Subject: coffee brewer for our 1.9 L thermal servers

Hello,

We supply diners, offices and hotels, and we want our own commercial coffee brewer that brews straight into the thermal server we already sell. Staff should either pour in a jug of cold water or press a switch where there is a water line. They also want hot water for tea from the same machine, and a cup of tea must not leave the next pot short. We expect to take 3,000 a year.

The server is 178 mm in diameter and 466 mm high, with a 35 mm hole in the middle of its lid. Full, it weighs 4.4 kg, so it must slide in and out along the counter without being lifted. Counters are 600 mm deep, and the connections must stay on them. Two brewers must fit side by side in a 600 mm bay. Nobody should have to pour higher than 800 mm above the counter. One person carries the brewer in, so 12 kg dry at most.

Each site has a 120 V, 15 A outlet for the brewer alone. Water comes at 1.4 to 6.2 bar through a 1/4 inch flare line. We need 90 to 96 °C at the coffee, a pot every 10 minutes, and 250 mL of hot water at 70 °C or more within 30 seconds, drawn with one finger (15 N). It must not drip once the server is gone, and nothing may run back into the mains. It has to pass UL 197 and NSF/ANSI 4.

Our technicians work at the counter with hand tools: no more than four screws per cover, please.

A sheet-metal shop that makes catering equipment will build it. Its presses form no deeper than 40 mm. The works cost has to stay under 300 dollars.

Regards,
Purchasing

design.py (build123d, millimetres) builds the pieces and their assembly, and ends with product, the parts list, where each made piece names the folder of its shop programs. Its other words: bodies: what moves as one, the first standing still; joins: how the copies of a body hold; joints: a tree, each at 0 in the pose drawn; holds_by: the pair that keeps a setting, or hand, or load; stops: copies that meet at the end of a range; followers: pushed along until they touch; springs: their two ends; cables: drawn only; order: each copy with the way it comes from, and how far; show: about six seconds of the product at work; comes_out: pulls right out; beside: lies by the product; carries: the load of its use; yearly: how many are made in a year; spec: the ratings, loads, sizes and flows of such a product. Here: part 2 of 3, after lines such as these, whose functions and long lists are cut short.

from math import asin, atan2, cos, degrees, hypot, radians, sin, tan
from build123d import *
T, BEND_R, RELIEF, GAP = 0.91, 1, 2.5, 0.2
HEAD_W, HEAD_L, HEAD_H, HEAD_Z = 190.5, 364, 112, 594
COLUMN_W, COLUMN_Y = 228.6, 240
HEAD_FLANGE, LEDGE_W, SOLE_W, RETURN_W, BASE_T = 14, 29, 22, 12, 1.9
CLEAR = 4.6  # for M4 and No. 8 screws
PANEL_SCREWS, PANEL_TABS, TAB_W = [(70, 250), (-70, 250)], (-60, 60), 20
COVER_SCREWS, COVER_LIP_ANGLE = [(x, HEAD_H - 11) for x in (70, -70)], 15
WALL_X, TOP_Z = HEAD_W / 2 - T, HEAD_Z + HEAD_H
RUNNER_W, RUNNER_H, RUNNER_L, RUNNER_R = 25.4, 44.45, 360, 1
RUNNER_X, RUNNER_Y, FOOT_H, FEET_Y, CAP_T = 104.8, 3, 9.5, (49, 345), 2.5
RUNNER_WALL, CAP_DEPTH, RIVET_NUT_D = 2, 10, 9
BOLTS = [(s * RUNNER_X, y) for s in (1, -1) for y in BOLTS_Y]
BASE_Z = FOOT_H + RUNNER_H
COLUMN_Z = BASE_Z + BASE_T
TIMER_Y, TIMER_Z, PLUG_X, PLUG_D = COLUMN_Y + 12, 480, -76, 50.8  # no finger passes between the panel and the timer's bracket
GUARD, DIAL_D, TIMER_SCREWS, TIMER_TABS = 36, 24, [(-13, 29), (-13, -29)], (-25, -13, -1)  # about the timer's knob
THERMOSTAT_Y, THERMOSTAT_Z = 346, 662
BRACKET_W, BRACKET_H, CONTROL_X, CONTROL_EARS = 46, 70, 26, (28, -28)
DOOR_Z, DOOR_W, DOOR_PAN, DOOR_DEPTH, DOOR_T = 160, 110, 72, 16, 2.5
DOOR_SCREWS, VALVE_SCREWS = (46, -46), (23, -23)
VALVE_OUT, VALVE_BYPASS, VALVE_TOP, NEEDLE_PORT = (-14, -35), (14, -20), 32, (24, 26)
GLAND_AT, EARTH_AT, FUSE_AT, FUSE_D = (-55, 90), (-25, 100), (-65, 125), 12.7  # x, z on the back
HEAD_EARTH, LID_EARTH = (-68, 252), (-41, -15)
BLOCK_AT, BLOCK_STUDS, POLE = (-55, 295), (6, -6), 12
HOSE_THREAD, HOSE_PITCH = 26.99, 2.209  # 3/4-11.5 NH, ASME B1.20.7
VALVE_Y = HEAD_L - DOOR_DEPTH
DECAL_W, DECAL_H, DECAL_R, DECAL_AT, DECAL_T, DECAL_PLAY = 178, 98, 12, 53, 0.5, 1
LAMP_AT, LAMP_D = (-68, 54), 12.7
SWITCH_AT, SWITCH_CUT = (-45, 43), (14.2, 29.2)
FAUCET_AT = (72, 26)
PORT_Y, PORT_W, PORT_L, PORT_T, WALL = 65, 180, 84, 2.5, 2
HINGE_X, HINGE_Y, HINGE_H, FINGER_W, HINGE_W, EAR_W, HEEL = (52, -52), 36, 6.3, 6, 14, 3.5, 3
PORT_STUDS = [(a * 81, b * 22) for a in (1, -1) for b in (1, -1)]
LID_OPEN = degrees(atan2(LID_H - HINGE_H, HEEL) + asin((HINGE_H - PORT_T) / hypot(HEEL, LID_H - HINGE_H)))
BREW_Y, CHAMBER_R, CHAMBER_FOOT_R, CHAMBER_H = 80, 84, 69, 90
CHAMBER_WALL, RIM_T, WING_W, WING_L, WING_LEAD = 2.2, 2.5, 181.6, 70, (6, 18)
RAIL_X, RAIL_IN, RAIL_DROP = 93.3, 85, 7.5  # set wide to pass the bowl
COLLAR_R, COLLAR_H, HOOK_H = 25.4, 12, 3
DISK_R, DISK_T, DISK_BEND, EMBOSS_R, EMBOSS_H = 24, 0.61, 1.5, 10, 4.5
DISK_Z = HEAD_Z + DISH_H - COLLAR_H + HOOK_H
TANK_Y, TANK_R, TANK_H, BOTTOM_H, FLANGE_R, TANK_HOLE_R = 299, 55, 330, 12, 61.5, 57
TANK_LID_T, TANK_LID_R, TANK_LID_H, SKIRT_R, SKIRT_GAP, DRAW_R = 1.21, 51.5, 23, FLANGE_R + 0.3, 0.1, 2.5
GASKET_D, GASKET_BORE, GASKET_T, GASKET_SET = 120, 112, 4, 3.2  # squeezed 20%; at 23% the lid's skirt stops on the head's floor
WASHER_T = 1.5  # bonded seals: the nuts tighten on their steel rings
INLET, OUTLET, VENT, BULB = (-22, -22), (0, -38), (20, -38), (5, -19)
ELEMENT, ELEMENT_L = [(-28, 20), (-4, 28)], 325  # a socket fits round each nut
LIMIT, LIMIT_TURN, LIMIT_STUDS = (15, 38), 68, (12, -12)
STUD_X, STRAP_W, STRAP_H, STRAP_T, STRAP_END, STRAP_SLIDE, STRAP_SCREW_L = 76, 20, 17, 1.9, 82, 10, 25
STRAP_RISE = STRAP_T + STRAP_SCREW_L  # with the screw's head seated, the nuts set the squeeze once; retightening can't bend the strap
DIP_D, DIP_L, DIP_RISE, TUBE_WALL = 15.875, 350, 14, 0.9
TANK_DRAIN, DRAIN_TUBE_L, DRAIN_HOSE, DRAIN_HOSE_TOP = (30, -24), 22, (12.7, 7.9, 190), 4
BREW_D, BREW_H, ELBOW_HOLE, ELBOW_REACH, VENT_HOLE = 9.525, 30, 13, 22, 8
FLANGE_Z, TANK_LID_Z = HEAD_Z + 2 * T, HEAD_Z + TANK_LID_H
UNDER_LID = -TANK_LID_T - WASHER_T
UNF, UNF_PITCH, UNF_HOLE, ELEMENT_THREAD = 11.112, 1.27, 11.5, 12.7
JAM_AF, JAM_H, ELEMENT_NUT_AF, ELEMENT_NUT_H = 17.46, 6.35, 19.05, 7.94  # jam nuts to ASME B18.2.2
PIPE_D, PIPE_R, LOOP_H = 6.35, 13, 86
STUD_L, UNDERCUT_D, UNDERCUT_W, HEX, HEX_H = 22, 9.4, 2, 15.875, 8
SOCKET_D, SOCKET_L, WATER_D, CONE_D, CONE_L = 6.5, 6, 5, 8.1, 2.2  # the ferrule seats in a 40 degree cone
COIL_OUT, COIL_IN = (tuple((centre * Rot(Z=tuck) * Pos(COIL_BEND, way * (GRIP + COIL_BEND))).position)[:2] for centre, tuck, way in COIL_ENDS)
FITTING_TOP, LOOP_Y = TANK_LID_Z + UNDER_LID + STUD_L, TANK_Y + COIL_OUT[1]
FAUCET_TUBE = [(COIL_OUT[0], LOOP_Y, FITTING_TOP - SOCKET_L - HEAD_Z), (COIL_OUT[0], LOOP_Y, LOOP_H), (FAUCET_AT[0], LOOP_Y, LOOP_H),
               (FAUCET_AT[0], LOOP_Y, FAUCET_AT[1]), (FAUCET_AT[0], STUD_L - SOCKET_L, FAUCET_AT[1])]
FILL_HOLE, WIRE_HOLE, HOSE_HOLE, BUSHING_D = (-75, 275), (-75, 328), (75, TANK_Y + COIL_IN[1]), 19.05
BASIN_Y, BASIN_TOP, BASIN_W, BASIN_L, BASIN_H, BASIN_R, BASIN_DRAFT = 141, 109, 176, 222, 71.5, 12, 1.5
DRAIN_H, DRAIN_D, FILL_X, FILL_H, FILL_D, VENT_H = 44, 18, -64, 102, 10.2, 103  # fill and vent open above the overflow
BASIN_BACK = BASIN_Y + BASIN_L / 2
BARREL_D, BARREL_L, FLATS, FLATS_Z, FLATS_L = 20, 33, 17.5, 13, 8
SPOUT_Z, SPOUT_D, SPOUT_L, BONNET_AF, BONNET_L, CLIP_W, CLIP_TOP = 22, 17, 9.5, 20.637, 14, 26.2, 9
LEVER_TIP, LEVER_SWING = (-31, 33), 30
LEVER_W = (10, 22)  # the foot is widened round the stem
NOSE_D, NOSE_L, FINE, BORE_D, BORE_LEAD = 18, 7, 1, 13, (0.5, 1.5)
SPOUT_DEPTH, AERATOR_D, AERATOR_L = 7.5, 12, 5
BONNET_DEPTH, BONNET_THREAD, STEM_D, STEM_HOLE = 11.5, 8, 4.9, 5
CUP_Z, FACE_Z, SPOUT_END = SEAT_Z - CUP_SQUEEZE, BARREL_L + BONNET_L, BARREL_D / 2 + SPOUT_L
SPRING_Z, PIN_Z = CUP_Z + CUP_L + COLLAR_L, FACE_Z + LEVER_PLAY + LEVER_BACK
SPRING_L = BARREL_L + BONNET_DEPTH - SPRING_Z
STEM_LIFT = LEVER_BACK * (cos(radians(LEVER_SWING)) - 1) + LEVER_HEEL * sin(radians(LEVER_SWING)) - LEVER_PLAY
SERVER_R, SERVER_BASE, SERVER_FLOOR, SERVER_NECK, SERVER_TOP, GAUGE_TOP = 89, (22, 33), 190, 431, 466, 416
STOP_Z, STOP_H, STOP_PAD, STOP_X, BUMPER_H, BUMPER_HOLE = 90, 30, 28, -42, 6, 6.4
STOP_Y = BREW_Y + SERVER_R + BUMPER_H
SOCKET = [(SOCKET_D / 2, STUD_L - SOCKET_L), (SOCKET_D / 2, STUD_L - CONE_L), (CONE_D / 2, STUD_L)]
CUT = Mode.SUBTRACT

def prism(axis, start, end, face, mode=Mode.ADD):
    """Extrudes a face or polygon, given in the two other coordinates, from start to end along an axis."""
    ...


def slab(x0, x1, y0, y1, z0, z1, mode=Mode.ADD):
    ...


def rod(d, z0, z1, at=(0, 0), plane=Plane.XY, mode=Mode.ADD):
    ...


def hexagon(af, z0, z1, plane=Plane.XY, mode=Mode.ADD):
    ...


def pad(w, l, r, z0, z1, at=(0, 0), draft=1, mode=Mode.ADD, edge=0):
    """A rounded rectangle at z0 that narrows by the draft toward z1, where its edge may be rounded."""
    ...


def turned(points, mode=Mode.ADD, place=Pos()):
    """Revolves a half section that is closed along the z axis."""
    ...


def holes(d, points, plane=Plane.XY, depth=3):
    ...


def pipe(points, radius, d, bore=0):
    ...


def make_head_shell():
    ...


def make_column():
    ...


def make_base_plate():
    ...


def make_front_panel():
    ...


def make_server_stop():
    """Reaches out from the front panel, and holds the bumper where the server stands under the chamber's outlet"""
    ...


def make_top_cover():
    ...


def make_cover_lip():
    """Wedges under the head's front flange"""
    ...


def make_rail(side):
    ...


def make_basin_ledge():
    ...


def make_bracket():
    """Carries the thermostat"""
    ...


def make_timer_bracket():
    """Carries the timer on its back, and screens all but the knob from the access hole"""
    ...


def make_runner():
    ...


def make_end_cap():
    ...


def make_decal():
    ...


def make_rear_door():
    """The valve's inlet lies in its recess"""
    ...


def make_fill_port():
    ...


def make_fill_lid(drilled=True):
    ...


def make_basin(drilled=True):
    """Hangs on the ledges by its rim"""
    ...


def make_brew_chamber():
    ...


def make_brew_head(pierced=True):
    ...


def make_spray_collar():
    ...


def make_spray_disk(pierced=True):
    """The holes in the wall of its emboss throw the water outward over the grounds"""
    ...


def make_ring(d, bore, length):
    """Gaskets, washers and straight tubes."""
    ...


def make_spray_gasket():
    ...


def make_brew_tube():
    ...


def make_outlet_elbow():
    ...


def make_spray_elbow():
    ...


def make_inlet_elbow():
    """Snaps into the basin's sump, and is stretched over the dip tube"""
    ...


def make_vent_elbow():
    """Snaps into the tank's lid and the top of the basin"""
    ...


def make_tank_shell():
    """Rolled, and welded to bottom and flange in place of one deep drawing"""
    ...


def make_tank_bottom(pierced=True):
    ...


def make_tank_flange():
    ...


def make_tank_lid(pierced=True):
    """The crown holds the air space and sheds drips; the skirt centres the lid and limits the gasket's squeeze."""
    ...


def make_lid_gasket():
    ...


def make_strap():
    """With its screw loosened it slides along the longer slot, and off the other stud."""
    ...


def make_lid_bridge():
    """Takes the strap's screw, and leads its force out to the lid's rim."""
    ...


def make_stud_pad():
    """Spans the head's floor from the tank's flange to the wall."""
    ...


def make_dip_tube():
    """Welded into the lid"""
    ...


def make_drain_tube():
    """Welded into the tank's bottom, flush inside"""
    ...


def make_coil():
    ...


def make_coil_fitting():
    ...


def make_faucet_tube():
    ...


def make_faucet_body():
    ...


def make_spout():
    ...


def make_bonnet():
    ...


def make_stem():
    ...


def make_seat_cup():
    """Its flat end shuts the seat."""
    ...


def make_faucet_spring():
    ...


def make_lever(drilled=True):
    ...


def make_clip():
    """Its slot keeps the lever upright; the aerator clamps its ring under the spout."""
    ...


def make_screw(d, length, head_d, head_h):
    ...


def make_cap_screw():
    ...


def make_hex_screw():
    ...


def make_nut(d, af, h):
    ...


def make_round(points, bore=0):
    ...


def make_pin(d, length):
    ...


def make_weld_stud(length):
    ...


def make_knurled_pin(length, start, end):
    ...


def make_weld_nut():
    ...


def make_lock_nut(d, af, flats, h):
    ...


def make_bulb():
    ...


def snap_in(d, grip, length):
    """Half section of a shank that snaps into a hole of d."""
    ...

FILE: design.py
def make_timer_plug():
    with BuildPart() as p:
        turned([(24, 1.2), (28, 0.5), (28, 0), *snap_in(PLUG_D, T, 5)])
        rod(PLUG_D - 4, 0, -5, mode=CUT)
    return p.part


def make_tube_nut():
    with BuildPart() as p:
        hexagon(HEX - 1.6, -8, 6)
        rod(UNF, -8, 0, mode=CUT)
        turned([(r, z - STUD_L) for r, z in SOCKET[1:]])  # ferrule
        Hole(PIPE_D / 2)
    return p.part

def make_aerator():
    with BuildPart() as p:
        hexagon(17, 0, 2.5)
        rod(AERATOR_D, 0, -AERATOR_L)
        Hole(4)
    return p.part


def make_gland():
    with BuildPart() as p:
        hexagon(19, 0, 3.5)
        turned([(8, -8), (8, 5.5), (10.6, 5.5), (10.6, 19), (7.6, 25)])
        Hole(4.5)
    return p.part


def tabs(places, z0, z1):
    """Push-on terminals, 6.3 x 0.8."""
    for x, y in places:
        slab(x - 3.15, x + 3.15, y - 0.4, y + 0.4, z0, z1)


def make_lamp():
    with BuildPart() as p:
        turned([(3, 3), (6, 2), (7.5, 1), (7.5, 0), *snap_in(LAMP_D, T + DECAL_T, 17)])
        tabs([(0, 3), (0, -3)], -17, -24)
    return p.part


def make_fuse_holder():
    with BuildPart() as p:
        turned([(6, 10), (6.5, 3), (8.5, 3), (8.5, 0), *snap_in(FUSE_D, T, 36)])
        tabs([(0, 3), (0, -3)], -36, -43)
    return p.part


def make_switch():
    w, h = SWITCH_CUT
    with BuildPart() as p:
        pad(17, 33, 1, 0, 2, draft=0)
        pad(w - 0.2, h - 0.2, 0, 0, -17, draft=0)
        pad(8, h + 0.8, 0, -T - DECAL_T, -6, draft=8)
        pad(12.4, 26, 0, 2, -6, draft=0, mode=CUT)
        tabs([(0, 6), (0, -6)], -17, -24)
    return p.part


def make_rocker():
    with BuildPart() as p:
        prism("X", -6, 6, [(-12, -2), (12, -2), (12, 7.5), (0, 3.5), (-12, 3)])
        rod(3, -6.2, 6.2, plane=Plane.YZ)
    return p.part


def make_timer():
    """The knob stands through the bracket; the tabs point down, behind it."""
    with BuildPart() as p:
        slab(-32, 6, -35, 35, -24, 0)
        rod(DIAL_D, 0, 12)
        holes(4, TIMER_SCREWS, depth=9)
        for x in TIMER_TABS:
            slab(x - 3.15, x + 3.15, -42, -35, -16.4, -15.6)
    return p.part


def make_thermostat():
    """A case with two ears, a setting knob in front and terminals at the side."""
    with BuildPart() as p:
        slab(-19, 19, -21, 21, 0, 24)
        pad(14, BRACKET_H - 2, 3, 0, 2, draft=0)
        holes(CLEAR, [(0, y) for y in CONTROL_EARS])
        rod(16, 24, 36)
        for y in (8, -8):
            slab(19, 26, y - 0.4, y + 0.4, 9, 15.3)
    return p.part


def make_high_limit():
    with BuildPart() as p:
        pad(8, 31, 3, 0, 0.8, draft=0)
        rod(16, 0, 10)
        holes(3.4, [(0, y) for y in LIMIT_STUDS])
        tabs([(0, 4), (0, -4)], 10, 17)
    return p.part


def make_element():
    a, b = (Vector(p) for p in ELEMENT)
    inward, low, high = (a - b).normalized().cross(Vector(0, 0, -22)), Vector(0, 0, -ELEMENT_L), Vector(0, 0, 135 - ELEMENT_L)
    with BuildPart() as p:
        pipe([a, a + low, a + inward + low, a + inward + high, b + inward + high, b + inward + low, b + low, b], 10, 6.6)
        for at in ELEMENT:
            rod(19, -3, 0, at)
            rod(ELEMENT_THREAD, 0, 13, at)
            rod(6, 13, 18, at)
        tabs(ELEMENT, 18, 26)
    return p.part


def make_terminal_block():
    with BuildPart() as p:
        slab(-1.5 * POLE, 1.5 * POLE, -11, 11, 0, 15)
        holes(3.2, [(x, 0) for x in BLOCK_STUDS], depth=15)
        holes(5, [(k * POLE, y, 15) for k in (-1, 0, 1) for y in (6, -6)], depth=4)
    return p.part

def make_solenoid_valve():
    """Inlet along +y with a 3/4 inch hose thread; fill barb and open bypass upward, coil below."""
    with BuildPart() as p:
        slab(-29, 29, -12, 0, -14, 14)
        slab(-21, 21, -44, -12, -12, 12)
        slab(-15, 15, -44, -16, -32, -12)
        rod(HOSE_THREAD, -16, 0, plane=Plane.XZ)
        holes(3.3, [(x, 0) for x in VALVE_SCREWS], Plane.XZ, 12)
        turned([(5, VALVE_TOP - 5), (4.5, VALVE_TOP)], place=Pos(VALVE_OUT))
        for at, d in ((VALVE_OUT, 9), (VALVE_BYPASS, 8)):
            rod(d, 12, VALVE_TOP, at)
            rod(5, -2.4, VALVE_TOP, at, mode=CUT)
        rod(8, -16, 24, plane=Plane.XZ, mode=CUT)
        rod(4.6, 0, VALVE_BYPASS[0], (VALVE_BYPASS[1], 0), Plane.YZ, CUT)
        for x in (7, -7):
            slab(x - 3.15, x + 3.15, -51, -44, -24.4, -23.6)
    return p.part


def make_inlet_fitting():
    """3/4 inch hose cap with strainer, to a 1/4 inch SAE flare."""
    with BuildPart() as p:
        turned([(16, -11), (16, 4), (UNF / 2, 4), (UNF / 2, 21), (3, 23.5)])
        hexagon(HEX, 4, 10)
        Hole(2.4)
        rod(HOSE_THREAD, -11, 0, mode=CUT)
    return p.part


def make_needle_valve():
    x, z = NEEDLE_PORT
    with BuildPart() as p:
        hexagon(HEX - 1.6, -8, 6)
        slab(-7, 7, -7, 7, 6, z + 9)
        rod(UNF, 7, x, (0, z), Plane.YZ)
        rod(5, z + 9, z + 20)
        slab(-14, 14, -2, 2, z + 20, z + 25)
        rod(UNF, -8, 0, mode=CUT)
        turned([(r, h - STUD_L) for r, h in SOCKET[1:]])  # sealing cone
        rod(WATER_D + 0.5, -CONE_L, z + 3, mode=CUT)
        rod(WATER_D, 0, x, (0, z), Plane.YZ, CUT)
    return p.part

def make_braided_hose():
    (x, y), z = HOSE_HOLE, FITTING_TOP + NEEDLE_PORT[1]
    port, low = Plane.YZ.shift_origin((0, y, z)).offset(COIL_IN[0] + NEEDLE_PORT[0]), (VALVE_BYPASS[0], VALVE_Y + VALVE_BYPASS[1])
    with BuildPart() as p:
        pipe([port.origin, (x, y, z), (x, y, DOOR_Z + 95), (*low, DOOR_Z + 65), (*low, DOOR_Z + VALVE_TOP)], 20, 10, 5)
        hexagon(HEX - 1.6, -8, 6, port)
        rod(14, DOOR_Z + VALVE_TOP - 14, DOOR_Z + VALVE_TOP + 6, low)
        rod(UNF, -8, 0, plane=port, mode=CUT)
        rod(5, 0, 6, plane=port, mode=CUT)
        rod(7.9, DOOR_Z + VALVE_TOP - 14, DOOR_Z + VALVE_TOP, low, mode=CUT)
        rod(5, DOOR_Z + VALVE_TOP, DOOR_Z + VALVE_TOP + 6, low, mode=CUT)
    return p.part


def make_fill_hose():
    low, (x, y) = (VALVE_OUT[0], VALVE_Y + VALVE_OUT[1]), FILL_HOLE
    with BuildPart() as p:
        pipe([(*low, DOOR_Z + VALVE_TOP - 16), (*low, DOOR_Z + 58), (x, 322, DOOR_Z + 90), (x, 322, HEAD_Z - 70), (x, y, HEAD_Z - 28), (x, y, HEAD_Z + 20),
              *[(AT_FILL * FILL_BARB * Pos(Z=z)).position for z in (35, 1)]], 20, 12.7, 7.9)
    return p.part


FILL_BARB = Pos(0, 12, 16) * Rot(X=-90)


def make_fill_elbow():
    """Its threaded mouth passes through the basin's wall, along -z; outside, the barb points down."""
    with BuildPart() as p:
        pipe([(0, 0, 0), (0, 0, FILL_BARB.position.Z), FILL_BARB.position], 8, 9, 6)
        turned([(7, 2.5), (7, 0), (5, 0), (5, -WALL - 7)])
        turned([(4.3, 0), (4.3, 8), (5, 8), (4.3, 12), (5, 12), (4, 17)], place=FILL_BARB)
        rod(6, -WALL - 7, 2.5, mode=CUT)
        rod(6, 0, 17, plane=Plane(FILL_BARB), mode=CUT)
    return p.part


def make_mains_plug():
    """NEMA 5-15P."""
    with BuildPart() as p:
        pad(30, 36, 6, 0, 24, draft=0)
        for x in (6.35, -6.35):
            slab(x - 0.75, x + 0.75, 18, 34, 4, 10.3)
        rod(4.8, -39, -18, (0, 19), Plane.XZ)
    return p.part


def make_server():
    low, high = SERVER_BASE
    with BuildPart() as p:
        rod(2 * SERVER_R, low, SERVER_NECK)
        rod(2 * SERVER_R - 6, high, SERVER_FLOOR, mode=CUT)
        slab(-SERVER_R, SERVER_R, -SERVER_R, -28, high, SERVER_FLOOR, CUT)
        rod(110, SERVER_FLOOR + 30, SERVER_NECK, mode=CUT)
        pad(168, 114, 12, low, high, (0, -57), 0)
        pad(110, 140, 20, 0, low, (0, -5), 0)  # plinth
        with BuildPart():  # gauge housing
            pad(48, 50, 16, SERVER_FLOOR, GAUGE_TOP, (0, -77), 0)
            prism("X", -24, 24, [(-102, SERVER_FLOOR), (-102, GAUGE_TOP - 12), (-85, GAUGE_TOP), (-80, GAUGE_TOP), (-80, SERVER_FLOOR)], Mode.INTERSECT)
        slab(-6, 6, -102, -98, SERVER_FLOOR + 15, GAUGE_TOP - 24, CUT)
    return p.part


def make_server_lid():
    with BuildPart() as p:
        turned([(SERVER_R - 2, SERVER_NECK), (SERVER_R - 2, SERVER_NECK + 6), (SERVER_R, SERVER_NECK + 6), (SERVER_R, SERVER_TOP - 4), (79, SERVER_TOP - 1),
                (47, SERVER_TOP), (17.5, SERVER_TOP - 16)])
        Hole(17.5)
    return p.part


def make_sight_glass():
    with BuildPart() as p:
        slab(-6, 6, -101, -98, SERVER_FLOOR + 15, GAUGE_TOP - 24)
    return p.part


# ---- Places
AT_HEAD, AT_PORT, AT_LID = Pos(Z=HEAD_Z), Pos(0, PORT_Y, TOP_Z), Pos(0, TANK_Y, TANK_LID_Z)
FORWARD, REARWARD, DOWNWARD = Rot(X=90), Rot(X=-90), Rot(X=180)
AT_FRONT, AT_DOOR, AT_VALVE = Pos(0, -DECAL_T, HEAD_Z) * FORWARD, Pos(0, HEAD_L, DOOR_Z) * REARWARD, Pos(0, VALVE_Y, DOOR_Z)
AT_FAUCET, AT_SWITCH, AT_LAMP = AT_HEAD * FORWARD * Pos(FAUCET_AT), AT_FRONT * Pos(SWITCH_AT), AT_FRONT * Pos(LAMP_AT)
AT_BRACKET, AT_TIMER = Pos(-WALL_X, THERMOSTAT_Y, THERMOSTAT_Z), Pos(PLUG_X, TIMER_Y + BASE_T, TIMER_Z) * FORWARD
AT_THERMOSTAT = AT_BRACKET * Pos(X=CONTROL_X) * FORWARD
AT_GLAND, AT_FUSE = (Pos(x, HEAD_L, z) * REARWARD for x, z in (GLAND_AT, FUSE_AT))
AT_EARTHS = [Pos(EARTH_AT[0], HEAD_L - T, EARTH_AT[1]) * FORWARD, Pos(*HEAD_EARTH, HEAD_Z + T), AT_LID * Pos(LID_EARTH)]
AT_BLOCK, AT_LIMIT, AT_MAINS = Pos(*BLOCK_AT, COLUMN_Z), AT_LID * Pos(LIMIT) * Rot(Z=LIMIT_TURN), Pos(-90, 470, 0)
AT_DRAIN = Pos(TANK_DRAIN[0], TANK_Y + TANK_DRAIN[1], FLANGE_Z - TANK_H)
AT_HOSE_END = AT_DRAIN * Pos(Z=-DRAIN_HOSE_TOP - DRAIN_HOSE[2])
AT_FILL = Pos(FILL_X, BASIN_BACK, HEAD_Z + BASIN_TOP) * Rot(X=-BASIN_DRAFT) * Pos(Z=FILL_H - BASIN_TOP) * REARWARD

if __name__ == "__main__":
    runner, cap, ledge, fitting, tube_nut = make_runner(), make_end_cap(), make_basin_ledge(), make_coil_fitting(), make_tube_nut()
    tapping, bolt, pan_screw, short_screw = make_screw(4.2, 13, 8, 3.5), make_screw(5, 12, 9.5, 3.7), make_screw(4, 8, 8, 3.1), make_screw(4, 6, 8, 3.1)
    cap_screw, hex_screw, stud_pad, hinge_pin = make_cap_screw(), make_hex_screw(), make_stud_pad(), make_knurled_pin(HINGE_W, 3.7, 6.8)
    m3, jam_nut, element_nut = make_nut(3, 5.5, 2.4), make_nut(UNF, JAM_AF, JAM_H), make_nut(ELEMENT_THREAD, ELEMENT_NUT_AF, ELEMENT_NUT_H)
    lock_nut, strap_nut = make_lock_nut(5, 8, 4.7, 6.2), make_lock_nut(4, 7, 3.2, 5)
    foot = make_round([(14, 0), (15, 1), (15, 6), (6, FOOT_H - 1), (3, FOOT_H - 1), (3, 26)])
    rivet_nut = make_round([(6.5, -1), (6.5, 0), (RIVET_NUT_D / 2, 0), (RIVET_NUT_D / 2, 12)], 6)
    bushing = make_round([(10.5, 1.5), (10.5, 0), *snap_in(BUSHING_D, T, 6)], 15.9)
    washer, element_washer, push_nut = make_ring(17, UNF, WASHER_T), make_ring(19, ELEMENT_THREAD, WASHER_T), make_ring(9, 3, 1)
    hose_clamp = make_ring(DRAIN_HOSE[0] + 2, DRAIN_HOSE[0], 6)
    strap_stud, limit_stud, block_stud, earth_stud = make_weld_stud(55), make_pin(3, 6), make_pin(3, 20), make_weld_stud(8)
    ring_terminal, earth_nut, weld_nut = make_ring(9, 4.3, 0.8), make_nut(4, 7, 3.8), make_weld_nut()
    feet = [(s * RUNNER_X, y) for s in (1, -1) for y in FEET_Y]
    assembly = Compound(children=[
        Pos(Z=COLUMN_Z) * make_column(),  # Column-1
        AT_HEAD * make_head_shell(),  # Head shell-1
        Pos(Z=BASE_Z) * make_base_plate(),  # Base plate-1
        Pos(Z=BASE_Z) * make_front_panel(),  # Front panel-1
        Pos(Z=STOP_Z) * make_server_stop(),  # Server stop-1
        Pos(0, STOP_Y, STOP_Z) * FORWARD * make_round([(6, BUMPER_H), (8, BUMPER_H - 2), (8, 0), *snap_in(BUMPER_HOLE, BASE_T, 6)]),  # Bumper-1
        Pos(Z=TOP_Z) * make_top_cover(),  # Top cover-1
        Pos(Z=TOP_Z - T) * make_cover_lip(),  # Cover lip-1
        AT_HEAD * make_rail(1),  # Right rail-1
        AT_HEAD * make_rail(-1),  # Left rail-1
        *[Pos(0, BASIN_Y, HEAD_Z + BASIN_TOP - WALL) * Rot(Z=a) * ledge for a in (0, 180)],  # Basin ledge
        AT_BRACKET * make_bracket(),  # Bracket-1
        Pos(PLUG_X, TIMER_Y, TIMER_Z) * make_timer_bracket(),  # Timer bracket-1
        *[Pos(s * RUNNER_X, RUNNER_Y, FOOT_H + RUNNER_H / 2) * runner for s in (1, -1)],  # Runner
        *[Pos(s * RUNNER_X, RUNNER_Y + y, FOOT_H + RUNNER_H / 2) * turn * cap for s in (1, -1) for y, turn in ((0, FORWARD), (RUNNER_L, REARWARD))],  # End cap
        *[Pos(*at, FOOT_H) * rivet_nut for at in feet],  # Rivet nut
        *[Pos(at) * foot for at in feet],  # Foot
        *[Pos(*at, BASE_Z - RUNNER_WALL) * DOWNWARD * bolt for at in BOLTS],  # Runner screw
        *[Pos(*at, COLUMN_Z + T) * lock_nut for at in BOLTS],  # Runner nut
        *[Pos(*at, BASE_Z - T) * DOWNWARD * hex_screw for at in PANEL_SCREWS],  # Panel screw
        *[Pos(x, HEAD_L + T, HEAD_Z + h) * REARWARD * short_screw for x, h in COVER_SCREWS],  # Cover screw
        *[Pos(x, HEAD_L - T, HEAD_Z + h) * FORWARD * weld_nut for x, h in COVER_SCREWS],  # Weld nut
        Pos(PLUG_X, COLUMN_Y, TIMER_Z) * FORWARD * make_timer_plug(),  # Timer plug-1
        *[Pos(*at, HEAD_Z + T) * bushing for at in (FILL_HOLE, WIRE_HOLE, HOSE_HOLE)],  # Bushing
        AT_HEAD * FORWARD * make_decal(),  # Decal-1
        AT_PORT * make_fill_port(),  # Fill port-1
        AT_PORT * make_fill_lid(),  # Fill lid-1
        *[AT_PORT * Pos(x, HINGE_Y, HINGE_H) * Rot(Y=turn) * hinge_pin for x, turn in zip(HINGE_X, (90, -90))],  # Hinge pin
        *[AT_PORT * Pos(*at, -T - 1) * push_nut for at in PORT_STUDS],  # Push nut
        Pos(0, BASIN_Y, HEAD_Z + BASIN_TOP) * make_basin(),  # Basin-1
        Pos(0, BREW_Y, HEAD_Z - RAIL_DROP + RIM_T) * make_brew_chamber(),  # Brew chamber-1
        Pos(0, BREW_Y, HEAD_Z) * make_brew_head(),  # Brew head-1
        Pos(0, BREW_Y, DISK_Z - HOOK_H) * make_spray_collar(),  # Spray collar-1
        Pos(0, BREW_Y, DISK_Z) * make_spray_disk(),  # Spray disk-1
        Pos(0, BREW_Y, DISK_Z + DISK_T / 4) * make_spray_gasket(),  # Spray gasket-1
        Pos(0, BREW_Y, HEAD_Z + BREW_H) * Rot(Z=180) * make_spray_elbow(),  # Spray elbow-1
        Pos(0, BREW_Y + ELBOW_REACH / 2, HEAD_Z + BREW_H) * REARWARD * make_brew_tube(),  # Brew tube-1
        Pos(OUTLET[0], TANK_Y + OUTLET[1], HEAD_Z + BREW_H) * make_outlet_elbow(),  # Outlet elbow-1
        Pos(INLET[0], TANK_Y + INLET[1], HEAD_Z + DRAIN_H) * make_inlet_elbow(),  # Inlet elbow-1
        Pos(0, TANK_Y, FLANGE_Z - TANK_H + BOTTOM_H) * make_tank_shell(),  # Tank shell-1
        Pos(0, TANK_Y, FLANGE_Z - TANK_H + BOTTOM_H) * make_tank_bottom(),  # Tank bottom-1
        Pos(0, TANK_Y, FLANGE_Z - T) * make_tank_flange(),  # Tank flange-1
        AT_DRAIN * Pos(Z=-DRAIN_TUBE_L) * make_drain_tube(),  # Drain tube-1
        AT_HOSE_END * make_ring(*DRAIN_HOSE),  # Drain hose-1
        *[AT_HOSE_END * Pos(Z=z) * hose_clamp for z in (5, DRAIN_HOSE[2] - 14)],  # Hose clamp
        AT_HOSE_END * make_round([(6, -3), (6, 0), (4.4, 0), (4.4, 12), (3.6, 14)]),  # Drain plug-1
        Pos(0, TANK_Y, FLANGE_Z - (GASKET_T - GASKET_SET) / 2) * make_lid_gasket(),  # Lid gasket-1
        AT_LID * make_tank_lid(),  # Tank lid-1
        AT_LID * Pos(*INLET, DIP_RISE - DIP_L) * make_dip_tube(),  # Dip tube-1
        AT_LID * Pos(Z=STRAP_RISE) * make_strap(),  # Strap-1
        AT_LID * make_lid_bridge(),  # Lid bridge-1
        AT_LID * Pos(Z=STRAP_RISE) * make_screw(4, STRAP_SCREW_L, 8, 3.1),  # Strap screw-1
        *[Pos(0, TANK_Y, HEAD_Z + T) * Rot(Z=a) * stud_pad for a in (0, 180)],  # Stud pad
        *[Pos(s * STUD_X, TANK_Y, HEAD_Z + T + STRAP_T) * strap_stud for s in (1, -1)],  # Strap stud
        *[AT_LID * Pos(x, 0, STRAP_RISE) * strap_nut for x in (STUD_X, -STUD_X)],  # Strap nut
        AT_LID * Pos(Z=UNDER_LID - HEX_H + SOCKET_L) * make_coil(),  # Coil-1
        *[AT_LID * Pos(*at, UNDER_LID) * fitting for at in (COIL_IN, COIL_OUT)],  # Coil fitting
        *[AT_LID * Pos(*at, UNDER_LID) * washer for at in (COIL_IN, COIL_OUT)],  # Sealing washer
        *[AT_LID * Pos(at) * jam_nut for at in (COIL_IN, COIL_OUT)],  # Jam nut
        AT_LID * Pos(*BULB, WASHER_T) * make_bulb(),  # Sensing bulb-1
        AT_LID * Pos(BULB) * washer,  # Sealing washer-3
        AT_LID * Pos(*BULB, -TANK_LID_T) * DOWNWARD * jam_nut,  # Bulb nut-1
        AT_LID * Pos(Z=UNDER_LID) * make_element(),  # Element-1
        *[AT_LID * Pos(*at, UNDER_LID) * element_washer for at in ELEMENT],  # Element washer
        *[AT_LID * Pos(at) * element_nut for at in ELEMENT],  # Element nut
        AT_LIMIT * make_high_limit(),  # High limit-1
        *[AT_LIMIT * Pos(Y=y) * limit_stud for y in LIMIT_STUDS],  # Limit stud
        *[AT_LIMIT * Pos(0, y, 0.8) * m3 for y in LIMIT_STUDS],  # Limit nut
        AT_HEAD * make_faucet_tube(),  # Faucet tube-1
        *[place * tube_nut for place in (Pos(COIL_OUT[0], LOOP_Y, FITTING_TOP), AT_FAUCET * Pos(Z=-STUD_L) * DOWNWARD)],  # Tube nut
        Pos(COIL_IN[0], TANK_Y + COIL_IN[1], FITTING_TOP) * make_needle_valve(),  # Needle valve-1
        make_braided_hose(),  # Braided hose-1
        make_fill_hose(),  # Fill hose-1

        Pos(VENT[0], TANK_Y + VENT[1], HEAD_Z + VENT_H) * make_vent_elbow(),  # Vent elbow-1
        AT_FILL * make_fill_elbow(),  # Fill elbow-1
        AT_FILL * Pos(Z=-WALL - 4) * make_nut(10, 13, 4),  # Elbow nut-1
        AT_FAUCET * make_faucet_body(),  # Faucet body-1
        AT_FAUCET * Pos(0, -BARREL_D / 2, SPOUT_Z) * FORWARD * make_spout(),  # Spout-1
        AT_FAUCET * Pos(0, -SPOUT_END - T, SPOUT_Z) * FORWARD * make_aerator(),  # Aerator-1
        AT_FAUCET * Pos(Z=BARREL_L) * make_bonnet(),  # Bonnet-1
        AT_FAUCET * Pos(Z=CUP_Z) * make_stem(),  # Stem-1
        AT_FAUCET * Pos(Z=CUP_Z) * make_seat_cup(),  # Seat cup-1
        AT_FAUCET * Pos(Z=SPRING_Z) * make_faucet_spring(),  # Faucet spring-1
        AT_FAUCET * Pos(Z=PIN_Z) * make_lever(),  # Faucet lever-1
        AT_FAUCET * Pos(Z=PIN_Z) * Rot(Y=90) * make_knurled_pin(LEVER_W[0], -STEM_HOLE / 2, STEM_HOLE / 2),  # Lever pin-1
        AT_FAUCET * make_clip(),  # Faucet clip-1
        AT_FAUCET * Pos(Z=-T - 1.6) * make_ring(28.6, 11.9, 1.6),  # Flat washer-1
        AT_FAUCET * Pos(Z=-T - 2.6) * make_ring(20, UNF_HOLE, 1),  # Lock washer-1
        AT_FAUCET * Pos(Z=-T - 2.6) * DOWNWARD * jam_nut,  # Jam nut-3
        AT_LAMP * make_lamp(),  # Ready lamp-1
        AT_SWITCH * make_switch(),  # Brew switch-1
        AT_SWITCH * make_rocker(),  # Rocker-1
        AT_TIMER * make_timer(),  # Timer-1
        AT_THERMOSTAT * make_thermostat(),  # Thermostat-1

        *[AT_TIMER * Pos(*at, BASE_T) * cap_screw for at in TIMER_SCREWS],  # Control screw
        *[AT_THERMOSTAT * Pos(0, y, 2) * cap_screw for y in CONTROL_EARS],  # Control screw
        AT_DOOR * make_rear_door(),  # Rear door-1
        *[AT_DOOR * Pos(0, y, DOOR_T) * pan_screw for y in DOOR_SCREWS],  # Door screw
        *[Pos(0, HEAD_L - T, DOOR_Z + z) * FORWARD * weld_nut for z in DOOR_SCREWS],  # Weld nut
        *[AT_THERMOSTAT * Pos(0, y, -BASE_T) * DOWNWARD * weld_nut for y in CONTROL_EARS],  # Weld nut
        *[Pos(*at, COLUMN_Z) * weld_nut for at in PANEL_SCREWS],  # Weld nut
        AT_LID * Pos(Z=STRAP_RISE - STRAP_T) * DOWNWARD * weld_nut,  # Weld nut-9
        AT_VALVE * make_solenoid_valve(),  # Solenoid valve-1
        *[AT_DOOR * Pos(x, 0, DOOR_T - DOOR_DEPTH) * tapping for x in VALVE_SCREWS],  # Valve screw
        AT_VALVE * Pos(Y=16) * REARWARD * make_inlet_fitting(),  # Inlet fitting-1
        AT_BLOCK * make_terminal_block(),  # Terminal block-1
        *[AT_BLOCK * Pos(X=x) * block_stud for x in BLOCK_STUDS],  # Block stud
        *[AT_BLOCK * Pos(x, 0, 15) * m3 for x in BLOCK_STUDS],  # Block nut
        *[place * earth_stud for place in AT_EARTHS],  # Earth stud
        *[place * Pos(Z=0.8) * ring_terminal for place in AT_EARTHS],  # Earth terminal
        *[place * Pos(Z=1.6) * earth_nut for place in AT_EARTHS],  # Earth nut
        AT_FUSE * make_fuse_holder(),  # Fuse holder-1
        AT_GLAND * make_gland(),  # Cord gland-1
        AT_GLAND * Pos(Z=-T - 8) * make_nut(16, 24, 8),  # Gland nut-1
        AT_MAINS * make_mains_plug(),  # Mains plug-1
        Pos(Y=BREW_Y) * make_server(),  # Server-1
        Pos(Y=BREW_Y) * make_server_lid(),  # Server lid-1
        Pos(Y=BREW_Y) * make_sight_glass(),  # Sight glass-1
    ])


# ---- The product
def point(place, *xyz):
    return [round(v, 3) for v in (place * Pos(*xyz)).position]


def wire(d, colour, *points):
    ways = [Vector(*b) - Vector(*a) for a, b in zip(points[:1] + points[:-1], points[1:] + points[-1:])]
    return {"d": d, "finish": colour, "through": [["frame", list(p), list(w.normalized())] for p, w in zip(points, ways)]}


def copies(name, count, first=1):
    return [f"{name}-{k}" for k in range(first, first + count)]


def made(name, material, finish, **more):
    return {name: {"folder": name.lower().replace(" ", "_"), "material": material, "finish": finish, **more}}


def bought(name, what, finish, material, grams, *threads, **more):
    return {name: {"bought": what, "finish": finish, "material": material, "grams": grams, **({"threads": list(threads)} if threads else {}), **more}}


def thread(male, d, pitch, z0, z1, place=Pos()):
    return {"male": male, "d": d, "pitch": pitch, "from": point(place, 0, 0, z0), "to": point(place, 0, 0, z1)}


def put(names, way=None, travel=60, **more):
    return {"put": [names] if isinstance(names, str) else names, **({"from": way, "travel": travel} if way else {}), **more}


def group(name, steps, *way, **more):
    return [{"group": name, "steps": steps}, put("@" + name, *way, **more)]


STEEL, BRUSHED, BLACK, BRASS, SILICONE = "stainless steel 304", "stainless steel", "black plastic", "brass C260", "#e8e4dc plastic"
ABOVE, BELOW, FRONT, REAR, RIGHT, LEFT = [0, 0, 1], [0, 0, -1], [0, -1, 0], [0, 1, 0], [1, 0, 0], [-1, 0, 0]
SERVER, SWITCH = "thermal gravity server 1.9 L with stand", "momentary rocker switch 125 V 6 A"
SERVER_PARTS = ["Server-1", "Server lid-1", "Sight glass-1"]

# Terminals, and the wires' ways up the column and forward under the basin
LINE_IN, LINE, NEUTRAL_IN, NEUTRAL = (point(AT_BLOCK, x, y, 7) for x in (-POLE, POLE) for y in (11, -11))
STAT_IN, STAT_OUT = (point(AT_THERMOSTAT, 26, y, 12) for y in (8, -8))
TIMER_LIVE, TIMER_OUT, TIMER_NEUTRAL = (point(AT_TIMER, x, -42, -16) for x in TIMER_TABS)
SWITCH_IN, SWITCH_OUT = (point(AT_SWITCH, 0, y, -24) for y in (6, -6))
LAMP_IN, LAMP_OUT = (point(AT_LAMP, 0, y, -24) for y in (3, -3))
LIMIT_IN, LIMIT_OUT = (point(AT_LIMIT, 0, y, 17) for y in (-4, 4))
FUSE_IN, FUSE_OUT = (point(AT_FUSE, 0, y, -43) for y in (3, -3))
HEAT_OUT, HEAT_IN = (point(AT_LID, *at, UNDER_LID + 26) for at in ELEMENT)
VALVE_LIVE, VALVE_NEUTRAL = (point(AT_VALVE, x, -51, -24) for x in (7, -7))
LOOP_TOP = point(AT_HEAD, *(Vector(FAUCET_TUBE[1]) + FAUCET_TUBE[2]) / 2)
CORD_END = point(AT_GLAND, 0, 0, -16)


def riser(dx, dy):
    x, y = WIRE_HOLE[0] + dx, WIRE_HOLE[1] + dy
    return [(x - 22, y + 10, 130), (x - 22, y + 10, 530), (x, y, HEAD_Z - 14), (x, y, HEAD_Z + 12)]


def forward(dx, tab):
    return [(-88 + dx, 314, HEAD_Z + 16 + dx), (-88 + dx / 2, 260, HEAD_Z + 14 + dx), (-70 + 2 * dx, 60, HEAD_Z + 20), (tab[0] + dx, 41, HEAD_Z + 30), (tab[0], 39, tab[2]), tab]


def below(tab):
    return (tab[0], tab[1], tab[2] - 25)


product = {
    "name": "Pour-over coffee brewer for thermal servers",
    "yearly": 3000,
    "pieces": {
        **{k: v for name in ("Head shell", "Column", "Base plate", "Front panel", "Top cover", "Cover lip", "Right rail", "Left rail", "Basin ledge", "Bracket", "Brew head",
                             "Spray collar", "Spray disk", "Brew tube", "Tank shell", "Tank bottom", "Tank flange", "Tank lid", "Dip tube", "Strap", "Lid bridge",
                             "Stud pad", "Coil", "Faucet tube", "Stem", "Faucet spring", "Faucet clip", "Timer bracket", "Server stop", "Drain tube")
           for k, v in made(name, STEEL, BRUSHED).items()},
        **made("Basin", "PP", BLACK), **made("Brew chamber", "PP-GF30", BLACK), **made("End cap", "rubber EPDM", "black rubber"),
        **made("Fill port", "PP-GF30", BLACK), **made("Fill lid", "PP", BLACK),
        # food grade: the two gaskets 30 Shore A, the rest 60
        **{k: v for name in ("Spray gasket", "Lid gasket", "Spray elbow", "Outlet elbow", "Inlet elbow", "Vent elbow", "Seat cup") for k, v in made(name, "silicone", SILICONE).items()},
        **made("Runner", "aluminium 6063-T6", "black anodised"), **made("Decal", "PC", "dark grey plastic"), **made("Rear door", "ABS V0", BLACK),
        **made("Faucet lever", "PA6-GF30", "#c0281e plastic"),
        **made("Coil fitting", STEEL, BRUSHED, threads=[thread(True, UNF, UNF_PITCH, UNDERCUT_W, STUD_L)]),
        **made("Faucet body", BRASS, "chrome", threads=[thread(True, UNF, UNF_PITCH, -UNDERCUT_W, -STUD_L), thread(True, NOSE_D, FINE, BARREL_L + UNDERCUT_W, BARREL_L + NOSE_L)]),
        **made("Bonnet", BRASS, "chrome", threads=[thread(False, NOSE_D, FINE, 0, BONNET_THREAD)]),
        **made("Spout", BRASS, "chrome", threads=[thread(False, AERATOR_D, FINE, SPOUT_L - AERATOR_L, SPOUT_L)]),
        **{name: {"bought": size, "finish": BRUSHED, "material": STEEL} for size, names in {
            "TAPPING 4.2x13": ("Valve screw",), "ISO7045 M4x6": ("Cover screw",), "ISO7045 M4x8": ("Door screw",), "ISO4017 M4x8": ("Panel screw",), "ISO4762 M4x8": ("Control screw",),
            "ISO7045 M5x12": ("Runner screw",), "ISO7045 M4x25": ("Strap screw",), "ISO7040 M5": ("Runner nut",), "ISO10511 M4": ("Strap nut",),
            "ISO4032 M3": ("Limit nut", "Block nut"), "ISO4035 M16x1.5": ("Gland nut",)}.items() for name in names},
        **bought("Hinge pin", "end-knurled hinge pin 2.5 x 14", BRUSHED, STEEL, 0.5), **bought("Lever pin", "centre-knurled pin 2.5 x 10", BRUSHED, STEEL, 0.4),
        "Cord gland": {"bought": "GLAND M16", "finish": BLACK},
        **bought("Rivet nut", "rivet nut M6", BRUSHED, STEEL, 3, thread(False, 6, 1, -1, 12)),
        **bought("Foot", "levelling foot M6 x 30 dia with rubber pad", BLACK, "PA6", 14, thread(True, 6, 1, FOOT_H - 1, 26)),
        **bought("Weld nut", "square weld nut DIN 928 M4", BRUSHED, STEEL, 0.8, thread(False, 4, 0.7, 0, 3.5)),
        **bought("Strap stud", "weld stud M4 x 55", BRUSHED, STEEL, 5, thread(True, 4, 0.7, 1, 55)),
        **bought("Earth stud", "weld stud M4 x 8", BRUSHED, STEEL, 1, thread(True, 4, 0.7, 1, 8)),
        **bought("Block stud", "weld stud M3 x 20", BRUSHED, STEEL, 1, thread(True, 3, 0.5, 0, 20)),
        **bought("Earth nut", "nut M4 with captive toothed lock washer", BRUSHED, STEEL, 1, thread(False, 4, 0.7, 0, 3.8)),
        **bought("Limit stud", "weld stud M3 x 6", BRUSHED, STEEL, 0.4, thread(True, 3, 0.5, 0, 6)),
        **bought("Earth terminal", "ring terminal M4, 14 AWG", "tin", "copper", 0.4),
        **bought("Push nut", "push-on retaining clip for 3 mm stud", BRUSHED, "stainless spring steel 301", 0.2),
        **bought("Timer plug", "snap-in hole plug 2 inch", "grey plastic", "PA6", 8),
        **bought("Bumper", "push-in rubber bumper 5/8 inch for a 1/4 inch hole", "black rubber", "rubber EPDM", 2),
        **bought("Bushing", "snap bushing for a 3/4 inch hole", BLACK, "PA6", 1),
        **bought("Jam nut", "jam nut 7/16-20", "brass", BRASS, 9, thread(False, UNF, UNF_PITCH, 0, JAM_H)),
        **bought("Bulb nut", "stainless jam nut 7/16-20", BRUSHED, STEEL, 8, thread(False, UNF, UNF_PITCH, 0, JAM_H)),
        **bought("Element nut", "jam nut 1/2-20", "brass", BRASS, 13, thread(False, ELEMENT_THREAD, UNF_PITCH, 0, ELEMENT_NUT_H)),
        **bought("Tube nut", "compression nut with ferrule, 1/4 inch tube, 7/16-20", BRUSHED, STEEL, 10, thread(False, UNF, UNF_PITCH, -8, 0)),
        **bought("Flat washer", "flat washer 15/32 x 1 1/8 inch", BRUSHED, STEEL, 7),
        **bought("Lock washer", "toothed lock washer 7/16 inch", BRUSHED, STEEL, 2),
        **bought("Sealing washer", "bonded seal 7/16 inch, stainless ring with silicone lip", BRUSHED, STEEL, 1),
        **bought("Element washer", "bonded seal 1/2 inch, stainless ring with silicone lip", BRUSHED, STEEL, 1),
        **bought("Aerator", "aerator M12 x 1 with seal ring", "chrome", STEEL, 6, thread(True, AERATOR_D, FINE, 0, -AERATOR_L)),
        **bought("Element", "tubular immersion heating element 120 V 1700 W with built-in thermal fuse", BRUSHED, STEEL, 220, *[thread(True, ELEMENT_THREAD, UNF_PITCH, 0, 13, Pos(at)) for at in ELEMENT]),
        **bought("Thermostat", "capillary thermostat 120 V 20 A, to 96 C", "grey plastic", "bakelite", 70),
        **bought("Sensing bulb", "sensing bulb with 7/16-20 gland", BRUSHED, STEEL, 35, thread(True, UNF, UNF_PITCH, 0, -10)),
        **bought("High limit", "high-limit thermal cut-out 120 V 25 A, 110 C", BLACK, "bakelite", 8),
        **bought("Timer", "brew timer 120 V, to 3 minutes", BLACK, "PC V0", 80, *[thread(False, 4, 0.7, 0, -9, Pos(at)) for at in TIMER_SCREWS]),
        **bought("Ready lamp", "neon indicator lamp 125 V, green", "#2fbf4f plastic", "PC V0", 5),
        **bought("Brew switch", SWITCH, BLACK, "PA6 V0", 8), **bought("Rocker", SWITCH, BLACK, "PA6 V0", 2),
        **bought("Fuse holder", "snap-in panel fuse holder with 6.3 x 32 fuse, 250 V 1 A slow", BLACK, "PBT-GF30 V0", 12),
        **bought("Terminal block", "terminal block, 3 poles, 300 V 20 A", "white plastic", "PA6 V0", 25),
        **bought("Mains plug", "mains plug NEMA 5-15P on a 14 AWG three-core cord", BLACK, "PVC", 40),
        **bought("Solenoid valve", "solenoid inlet valve 120 V 10 W with bypass, 1.14 L/min, non-return in the fill outlet", "white plastic", "PA6-GF30", 130,
                 thread(True, HOSE_THREAD, HOSE_PITCH, 3, 16, REARWARD)),
        **bought("Inlet fitting", "3/4 inch hose cap with gasket and strainer to 1/4 inch flare", BRUSHED, STEEL, 45, thread(False, HOSE_THREAD, HOSE_PITCH, -11, 0)),
        **bought("Needle valve", "angle needle valve 1/4 inch with swivel nut", "brass", BRASS, 60, thread(False, UNF, UNF_PITCH, -8, 0),
                 thread(True, UNF, UNF_PITCH, 9, NEEDLE_PORT[0], Pos(Z=NEEDLE_PORT[1]) * Rot(Y=90))),
        **bought("Braided hose", "braided pressure hose 6 mm, 7/16-20 nut and push-fit end", BRUSHED, "silicone", 90,
                 thread(False, UNF, UNF_PITCH, -8, 0, Pos(COIL_IN[0] + NEEDLE_PORT[0], HOSE_HOLE[1], FITTING_TOP + NEEDLE_PORT[1]) * Rot(Y=90))),
        **bought("Fill hose", "silicone hose 5/16 x 1/2 inch", SILICONE, "silicone", 55, tube=12.7),
        **bought("Drain hose", "silicone hose 5/16 x 1/2 inch", SILICONE, "silicone", 18, tube=12.7),
        **bought("Hose clamp", "spring hose clamp 1/2 inch", BRUSHED, "stainless spring steel 301", 2),
        **bought("Drain plug", "barbed hose plug 5/16 inch", "white plastic", "PP", 1),
        **bought("Fill elbow", "bulkhead elbow M10 x 1 with 5/16 inch barb", "white plastic", "PP", 4, thread(True, 10, FINE, -WALL - 7, 0)),
        **bought("Elbow nut", "lock nut M10 x 1", "white plastic", "PP", 1, thread(False, 10, FINE, 0, 4)),
        **bought("Server", SERVER, "#85888c plastic", "PP", 2200, prop=True), **bought("Server lid", SERVER, "dark grey plastic", "PP", 250, prop=True),
        **bought("Sight glass", SERVER, "#b9d3de plastic", "copolyester", 10, prop=True),
    },
    "bodies": {"frame": ["Column-1"], "lid": ["Fill lid-1"], "chamber": ["Brew chamber-1"], "rocker": ["Rocker-1"], "stem": ["Stem-1", "Seat cup-1", "Lever pin-1"],
               "lever": ["Faucet lever-1"]},
    "joins": [
        # spot welds on dish, ledges, brackets, stop and lip; projection welds on nuts, stud welds; TIG on the rest, the head's seam with the column's back too
        *[[name, "Head shell-1", "weld"] for name in ("Column-1", "Right rail-1", "Left rail-1", "Brew head-1", "Bracket-1", "Earth stud-2", *copies("Basin ledge", 2), *copies("Stud pad", 2))],
        *[[name, "Tank lid-1", "weld"] for name in ("Dip tube-1", "Lid bridge-1", "Earth stud-3", *copies("Limit stud", 2))],
        *[[name, sheet, "weld"] for k, sheet in enumerate(("Head shell-1", "Column-1", "Bracket-1", "Base plate-1")) for name in copies("Weld nut", 2, 2 * k + 1)],
        *[[f"Strap stud-{k}", f"Stud pad-{k}", "weld"] for k in (1, 2)], *[[name, "Base plate-1", "weld"] for name in copies("Block stud", 2)],
        ["Tank bottom-1", "Tank shell-1", "weld"], ["Tank flange-1", "Tank shell-1", "weld"], ["Weld nut-9", "Strap-1", "weld"],
        ["Drain tube-1", "Tank bottom-1", "weld"], *[[name, "Drain hose-1", "clamp"] for name in copies("Hose clamp", 2)],
        ["Timer bracket-1", "Column-1", "weld"], ["Server stop-1", "Front panel-1", "weld"],
        ["Cover lip-1", "Top cover-1", "weld"], ["Spray collar-1", "Brew head-1", "weld"], ["Earth stud-1", "Column-1", "weld"],
        *[[name, "Coil-1", "braze"] for name in copies("Coil fitting", 2)], ["Spout-1", "Faucet body-1", "solder"],  # in a furnace; silver braze by torch
        *[[f"{name}-{k + 1}", f"Runner-{k // 2 + 1}", how] for name, how in (("End cap", "press"), ("Rivet nut", "crimp")) for k in range(4)],
        *[[name, "Head shell-1", "snap"] for name in ("Ready lamp-1", "Brew switch-1", *copies("Bushing", 3))],
        *[[name, "Fill port-1", "clamp"] for name in copies("Push nut", 4)], *[[name, "Fill port-1", "press"] for name in copies("Hinge pin", 2)],
        *[["Basin-1", name, "rests"] for name in copies("Basin ledge", 2)], ["Decal-1", "Head shell-1", "glue"], ["Lever pin-1", "Stem-1", "press"],
        *[[name, "Faucet tube-1", "crimp"] for name in copies("Tube nut", 2)],  # only the ferrule bites the tube, the nut turns on it
        *[[a + "-1", b + "-1", "snap"] for a, b in (("Timer plug", "Front panel"), ("Fuse holder", "Column"), ("Bumper", "Server stop"), ("Seat cup", "Stem"), ("Outlet elbow", "Tank lid"),
                                                    ("Spray elbow", "Brew head"), ("Inlet elbow", "Basin"), ("Vent elbow", "Basin"), ("Vent elbow", "Tank lid"))],
        *[[a + "-1", b + "-1", "press"] for a, b in (("Brew tube", "Outlet elbow"), ("Brew tube", "Spray elbow"), ("Inlet elbow", "Dip tube"), ("Spray gasket", "Spray collar"),
                                                     ("Fill hose", "Fill elbow"), ("Fill hose", "Solenoid valve"), ("Drain hose", "Drain tube"), ("Drain plug", "Drain hose"))],  # stretched silicone, with no mains pressure in it
        ["Braided hose-1", "Solenoid valve-1", "press"],  # a push-fit collet with an O-ring
    ],

    "joints": [
        {"name": "lid", "type": "hinge", "on": "frame", "moves": "lid", "at": point(AT_PORT, 0, HINGE_Y, HINGE_H), "axis": LEFT, "range": [0, LID_OPEN], "holds_by": "hand"},
        {"name": "chamber", "type": "slide", "on": "frame", "moves": "chamber", "at": [0, BREW_Y, HEAD_Z - RAIL_DROP], "axis": FRONT, "range": [0, 170], "comes_out": True},
        {"name": "rocker", "type": "hinge", "on": "frame", "moves": "rocker", "at": point(AT_SWITCH, 0, 0, 0), "axis": LEFT, "range": [0, 18], "holds_by": "hand"},
        {"name": "stem", "type": "slide", "on": "frame", "moves": "stem", "at": point(AT_FAUCET, 0, 0, PIN_Z), "axis": FRONT, "range": [0, STEM_LIFT]},
        {"name": "lever", "type": "hinge", "on": "stem", "moves": "lever", "at": point(AT_FAUCET, 0, 0, PIN_Z), "axis": RIGHT, "range": [0, LEVER_SWING], "holds_by": "hand"},
    ],
    "stops": [{"joint": "lid", "at": 0, "between": ["Fill lid-1", "Fill port-1"]}, {"joint": "lid", "at": LID_OPEN, "between": ["Fill lid-1", "Fill port-1"]},
              {"joint": "chamber", "at": 0, "between": ["Brew chamber-1", "Right rail-1"]}, {"joint": "stem", "at": 0, "between": ["Seat cup-1", "Faucet body-1"]},
              {"joint": "stem", "at": STEM_LIFT, "between": ["Stem-1", "Bonnet-1"]}, {"joint": "lever", "at": LEVER_SWING, "between": ["Faucet lever-1", "Bonnet-1"]}],
    "followers": [{"joint": "stem", "between": ["Faucet lever-1", "Bonnet-1"], "toward": -1}],
    "springs": [{"copy": "Faucet spring-1", "from": ["stem", point(AT_FAUCET, 0, 0, SPRING_Z)], "to": ["frame", point(AT_FAUCET, 0, 0, SPRING_Z + SPRING_L)]}],

    "cables": [
        wire(9, "black rubber", point(AT_MAINS, 0, -18, 12), (-85, 435, 14), (-60, 412, 70), point(AT_GLAND, 0, 0, 28), point(AT_GLAND, 0, 0, 10), CORD_END),
        wire(3, "black rubber", CORD_END, (-65, 325, 72), LINE_IN), wire(3, "white rubber", CORD_END, (-43, 325, 72), NEUTRAL_IN),
        # earth: cord to cabinet, cabinet to the tank's lid; cover, panel and base are screwed on bare metal
        wire(3, "green rubber", CORD_END, (-45, 338, 95), (-33, 350, 100), point(AT_EARTHS[0], -4, 0, 1.5)),
        wire(3, "green rubber", point(AT_EARTHS[1], 3, 3, 1.5), (-58, 262, 612), (-51, 273, 624), point(AT_EARTHS[2], -3, -3, 1.5)),
        # heater, 14 AWG: line, thermostat, high limit, element, neutral
        wire(3, "black rubber", LINE, (-85, 275, 75), *riser(3, 2), (-52, 328, 630), (-34, 330, 662), STAT_IN),
        wire(3, "black rubber", STAT_OUT, (-25, 342, 658), (18, 343, 655), LIMIT_IN),
        wire(3, "black rubber", LIMIT_OUT, (6, 336, 658), HEAT_IN),
        wire(3, "white rubber", NEUTRAL, (-50, 268, 80), *riser(0, 4), (-55, 324, 628), (-34, 320, 656), HEAT_OUT),
        # the lamp lies across the thermostat
        wire(2, "black rubber", STAT_IN, (-38, 318, 652), *forward(0, LAMP_IN)), wire(2, "black rubber", STAT_OUT, (-42, 318, 644), *forward(-2, LAMP_OUT)),
        # timed fill: the fuse guards switch, timer, valve and their thin wires
        wire(3, "black rubber", LINE, (-76, 272, 85), (-70, 300, 122), FUSE_IN),
        wire(2, "black rubber", FUSE_OUT, (-68, 300, 135), (-98, 272, 200), below(TIMER_LIVE), TIMER_LIVE),
        wire(2, "black rubber", TIMER_LIVE, below(TIMER_LIVE), (-103, 298, 425), (-103, 305, 535), *riser(1, -4)[2:], *forward(4, SWITCH_IN)),
        wire(2, "brown rubber", TIMER_OUT, below(TIMER_OUT), (-95, 296, 425), (-97, 303, 535), *riser(-3, -1)[2:], *forward(2, SWITCH_OUT)),
        wire(2, "brown rubber", TIMER_OUT, below(TIMER_OUT), (-80, 266, 240), (0, 270, 145), VALVE_LIVE),
        wire(2, "white rubber", NEUTRAL, (-35, 270, 80), (-15, 275, 125), VALVE_NEUTRAL),
        wire(2, "white rubber", VALVE_NEUTRAL, (-15, 272, 145), (-74, 272, 240), below(TIMER_NEUTRAL), TIMER_NEUTRAL),
        # capillary
        wire(1.5, "copper", point(AT_LID, *BULB, WASHER_T + 8), (5, 282, 665), (-20, 312, 690), point(AT_THERMOSTAT, 19, 16, 18)),
    ],
    "order": [
        put("Column-1"), put("Timer bracket-1", path=[[30, 0, 0], [0, -150, 0]]),
        put(["Earth stud-1", *copies("Weld nut", 2, 3)], FRONT, 150),
        *group("head", [put("Head shell-1"), put("Brew head-1", ABOVE, 120), put("Spray collar-1", BELOW), put(["Right rail-1", "Left rail-1"], BELOW),
                        put(["Earth stud-2", *copies("Stud pad", 2), *copies("Weld nut", 2)], ABOVE, 120), put(copies("Strap stud", 2), ABOVE, 120), put(copies("Basin ledge", 2), ABOVE),
                        *group("thermostat bracket", [put("Bracket-1"), put(copies("Weld nut", 2, 5), REAR)], path=[[5, -20, 0], [0, 0, 100]])], ABOVE),
        *group("base", [put("Base plate-1"), put([*copies("Block stud", 2), *copies("Weld nut", 2, 7)], ABOVE), put("Terminal block-1", ABOVE), put(copies("Block nut", 2), ABOVE)], BELOW),
        *[step for k in (1, 2) for step in group(f"runner {k}", [put(f"Runner-{k}"), put(copies("Rivet nut", 2, 2 * k - 1), BELOW), put(copies("Foot", 2, 2 * k - 1), BELOW),
                                                                 put(f"End cap-{2 * k - 1}", FRONT), put(f"End cap-{2 * k}", REAR)], BELOW)],
        put(copies("Runner screw", 4), BELOW), *[put(f"Runner nut-{k + 1}", path=[[0, 0, 30], [-x / 2, 0, 0], [0, -150, 0]]) for k, (x, y) in enumerate(BOLTS)],
        put("Decal-1", FRONT), put("Ready lamp-1", FRONT), put(["Brew switch-1", "Rocker-1"], FRONT), put(copies("Bushing", 3), ABOVE, 30),
        put("Cord gland-1", REAR), put("Gland nut-1", FRONT, 150), put(["Mains plug-1", "Fuse holder-1"], REAR),
        put("Earth terminal-1", FRONT, 150), put("Earth nut-1", FRONT, 150),
        put("Timer-1", path=[[0, 14, 0], [0, 0, -90], [20, 0, 0], [0, -80, 0]]), put(copies("Control screw", 2), FRONT, 80),
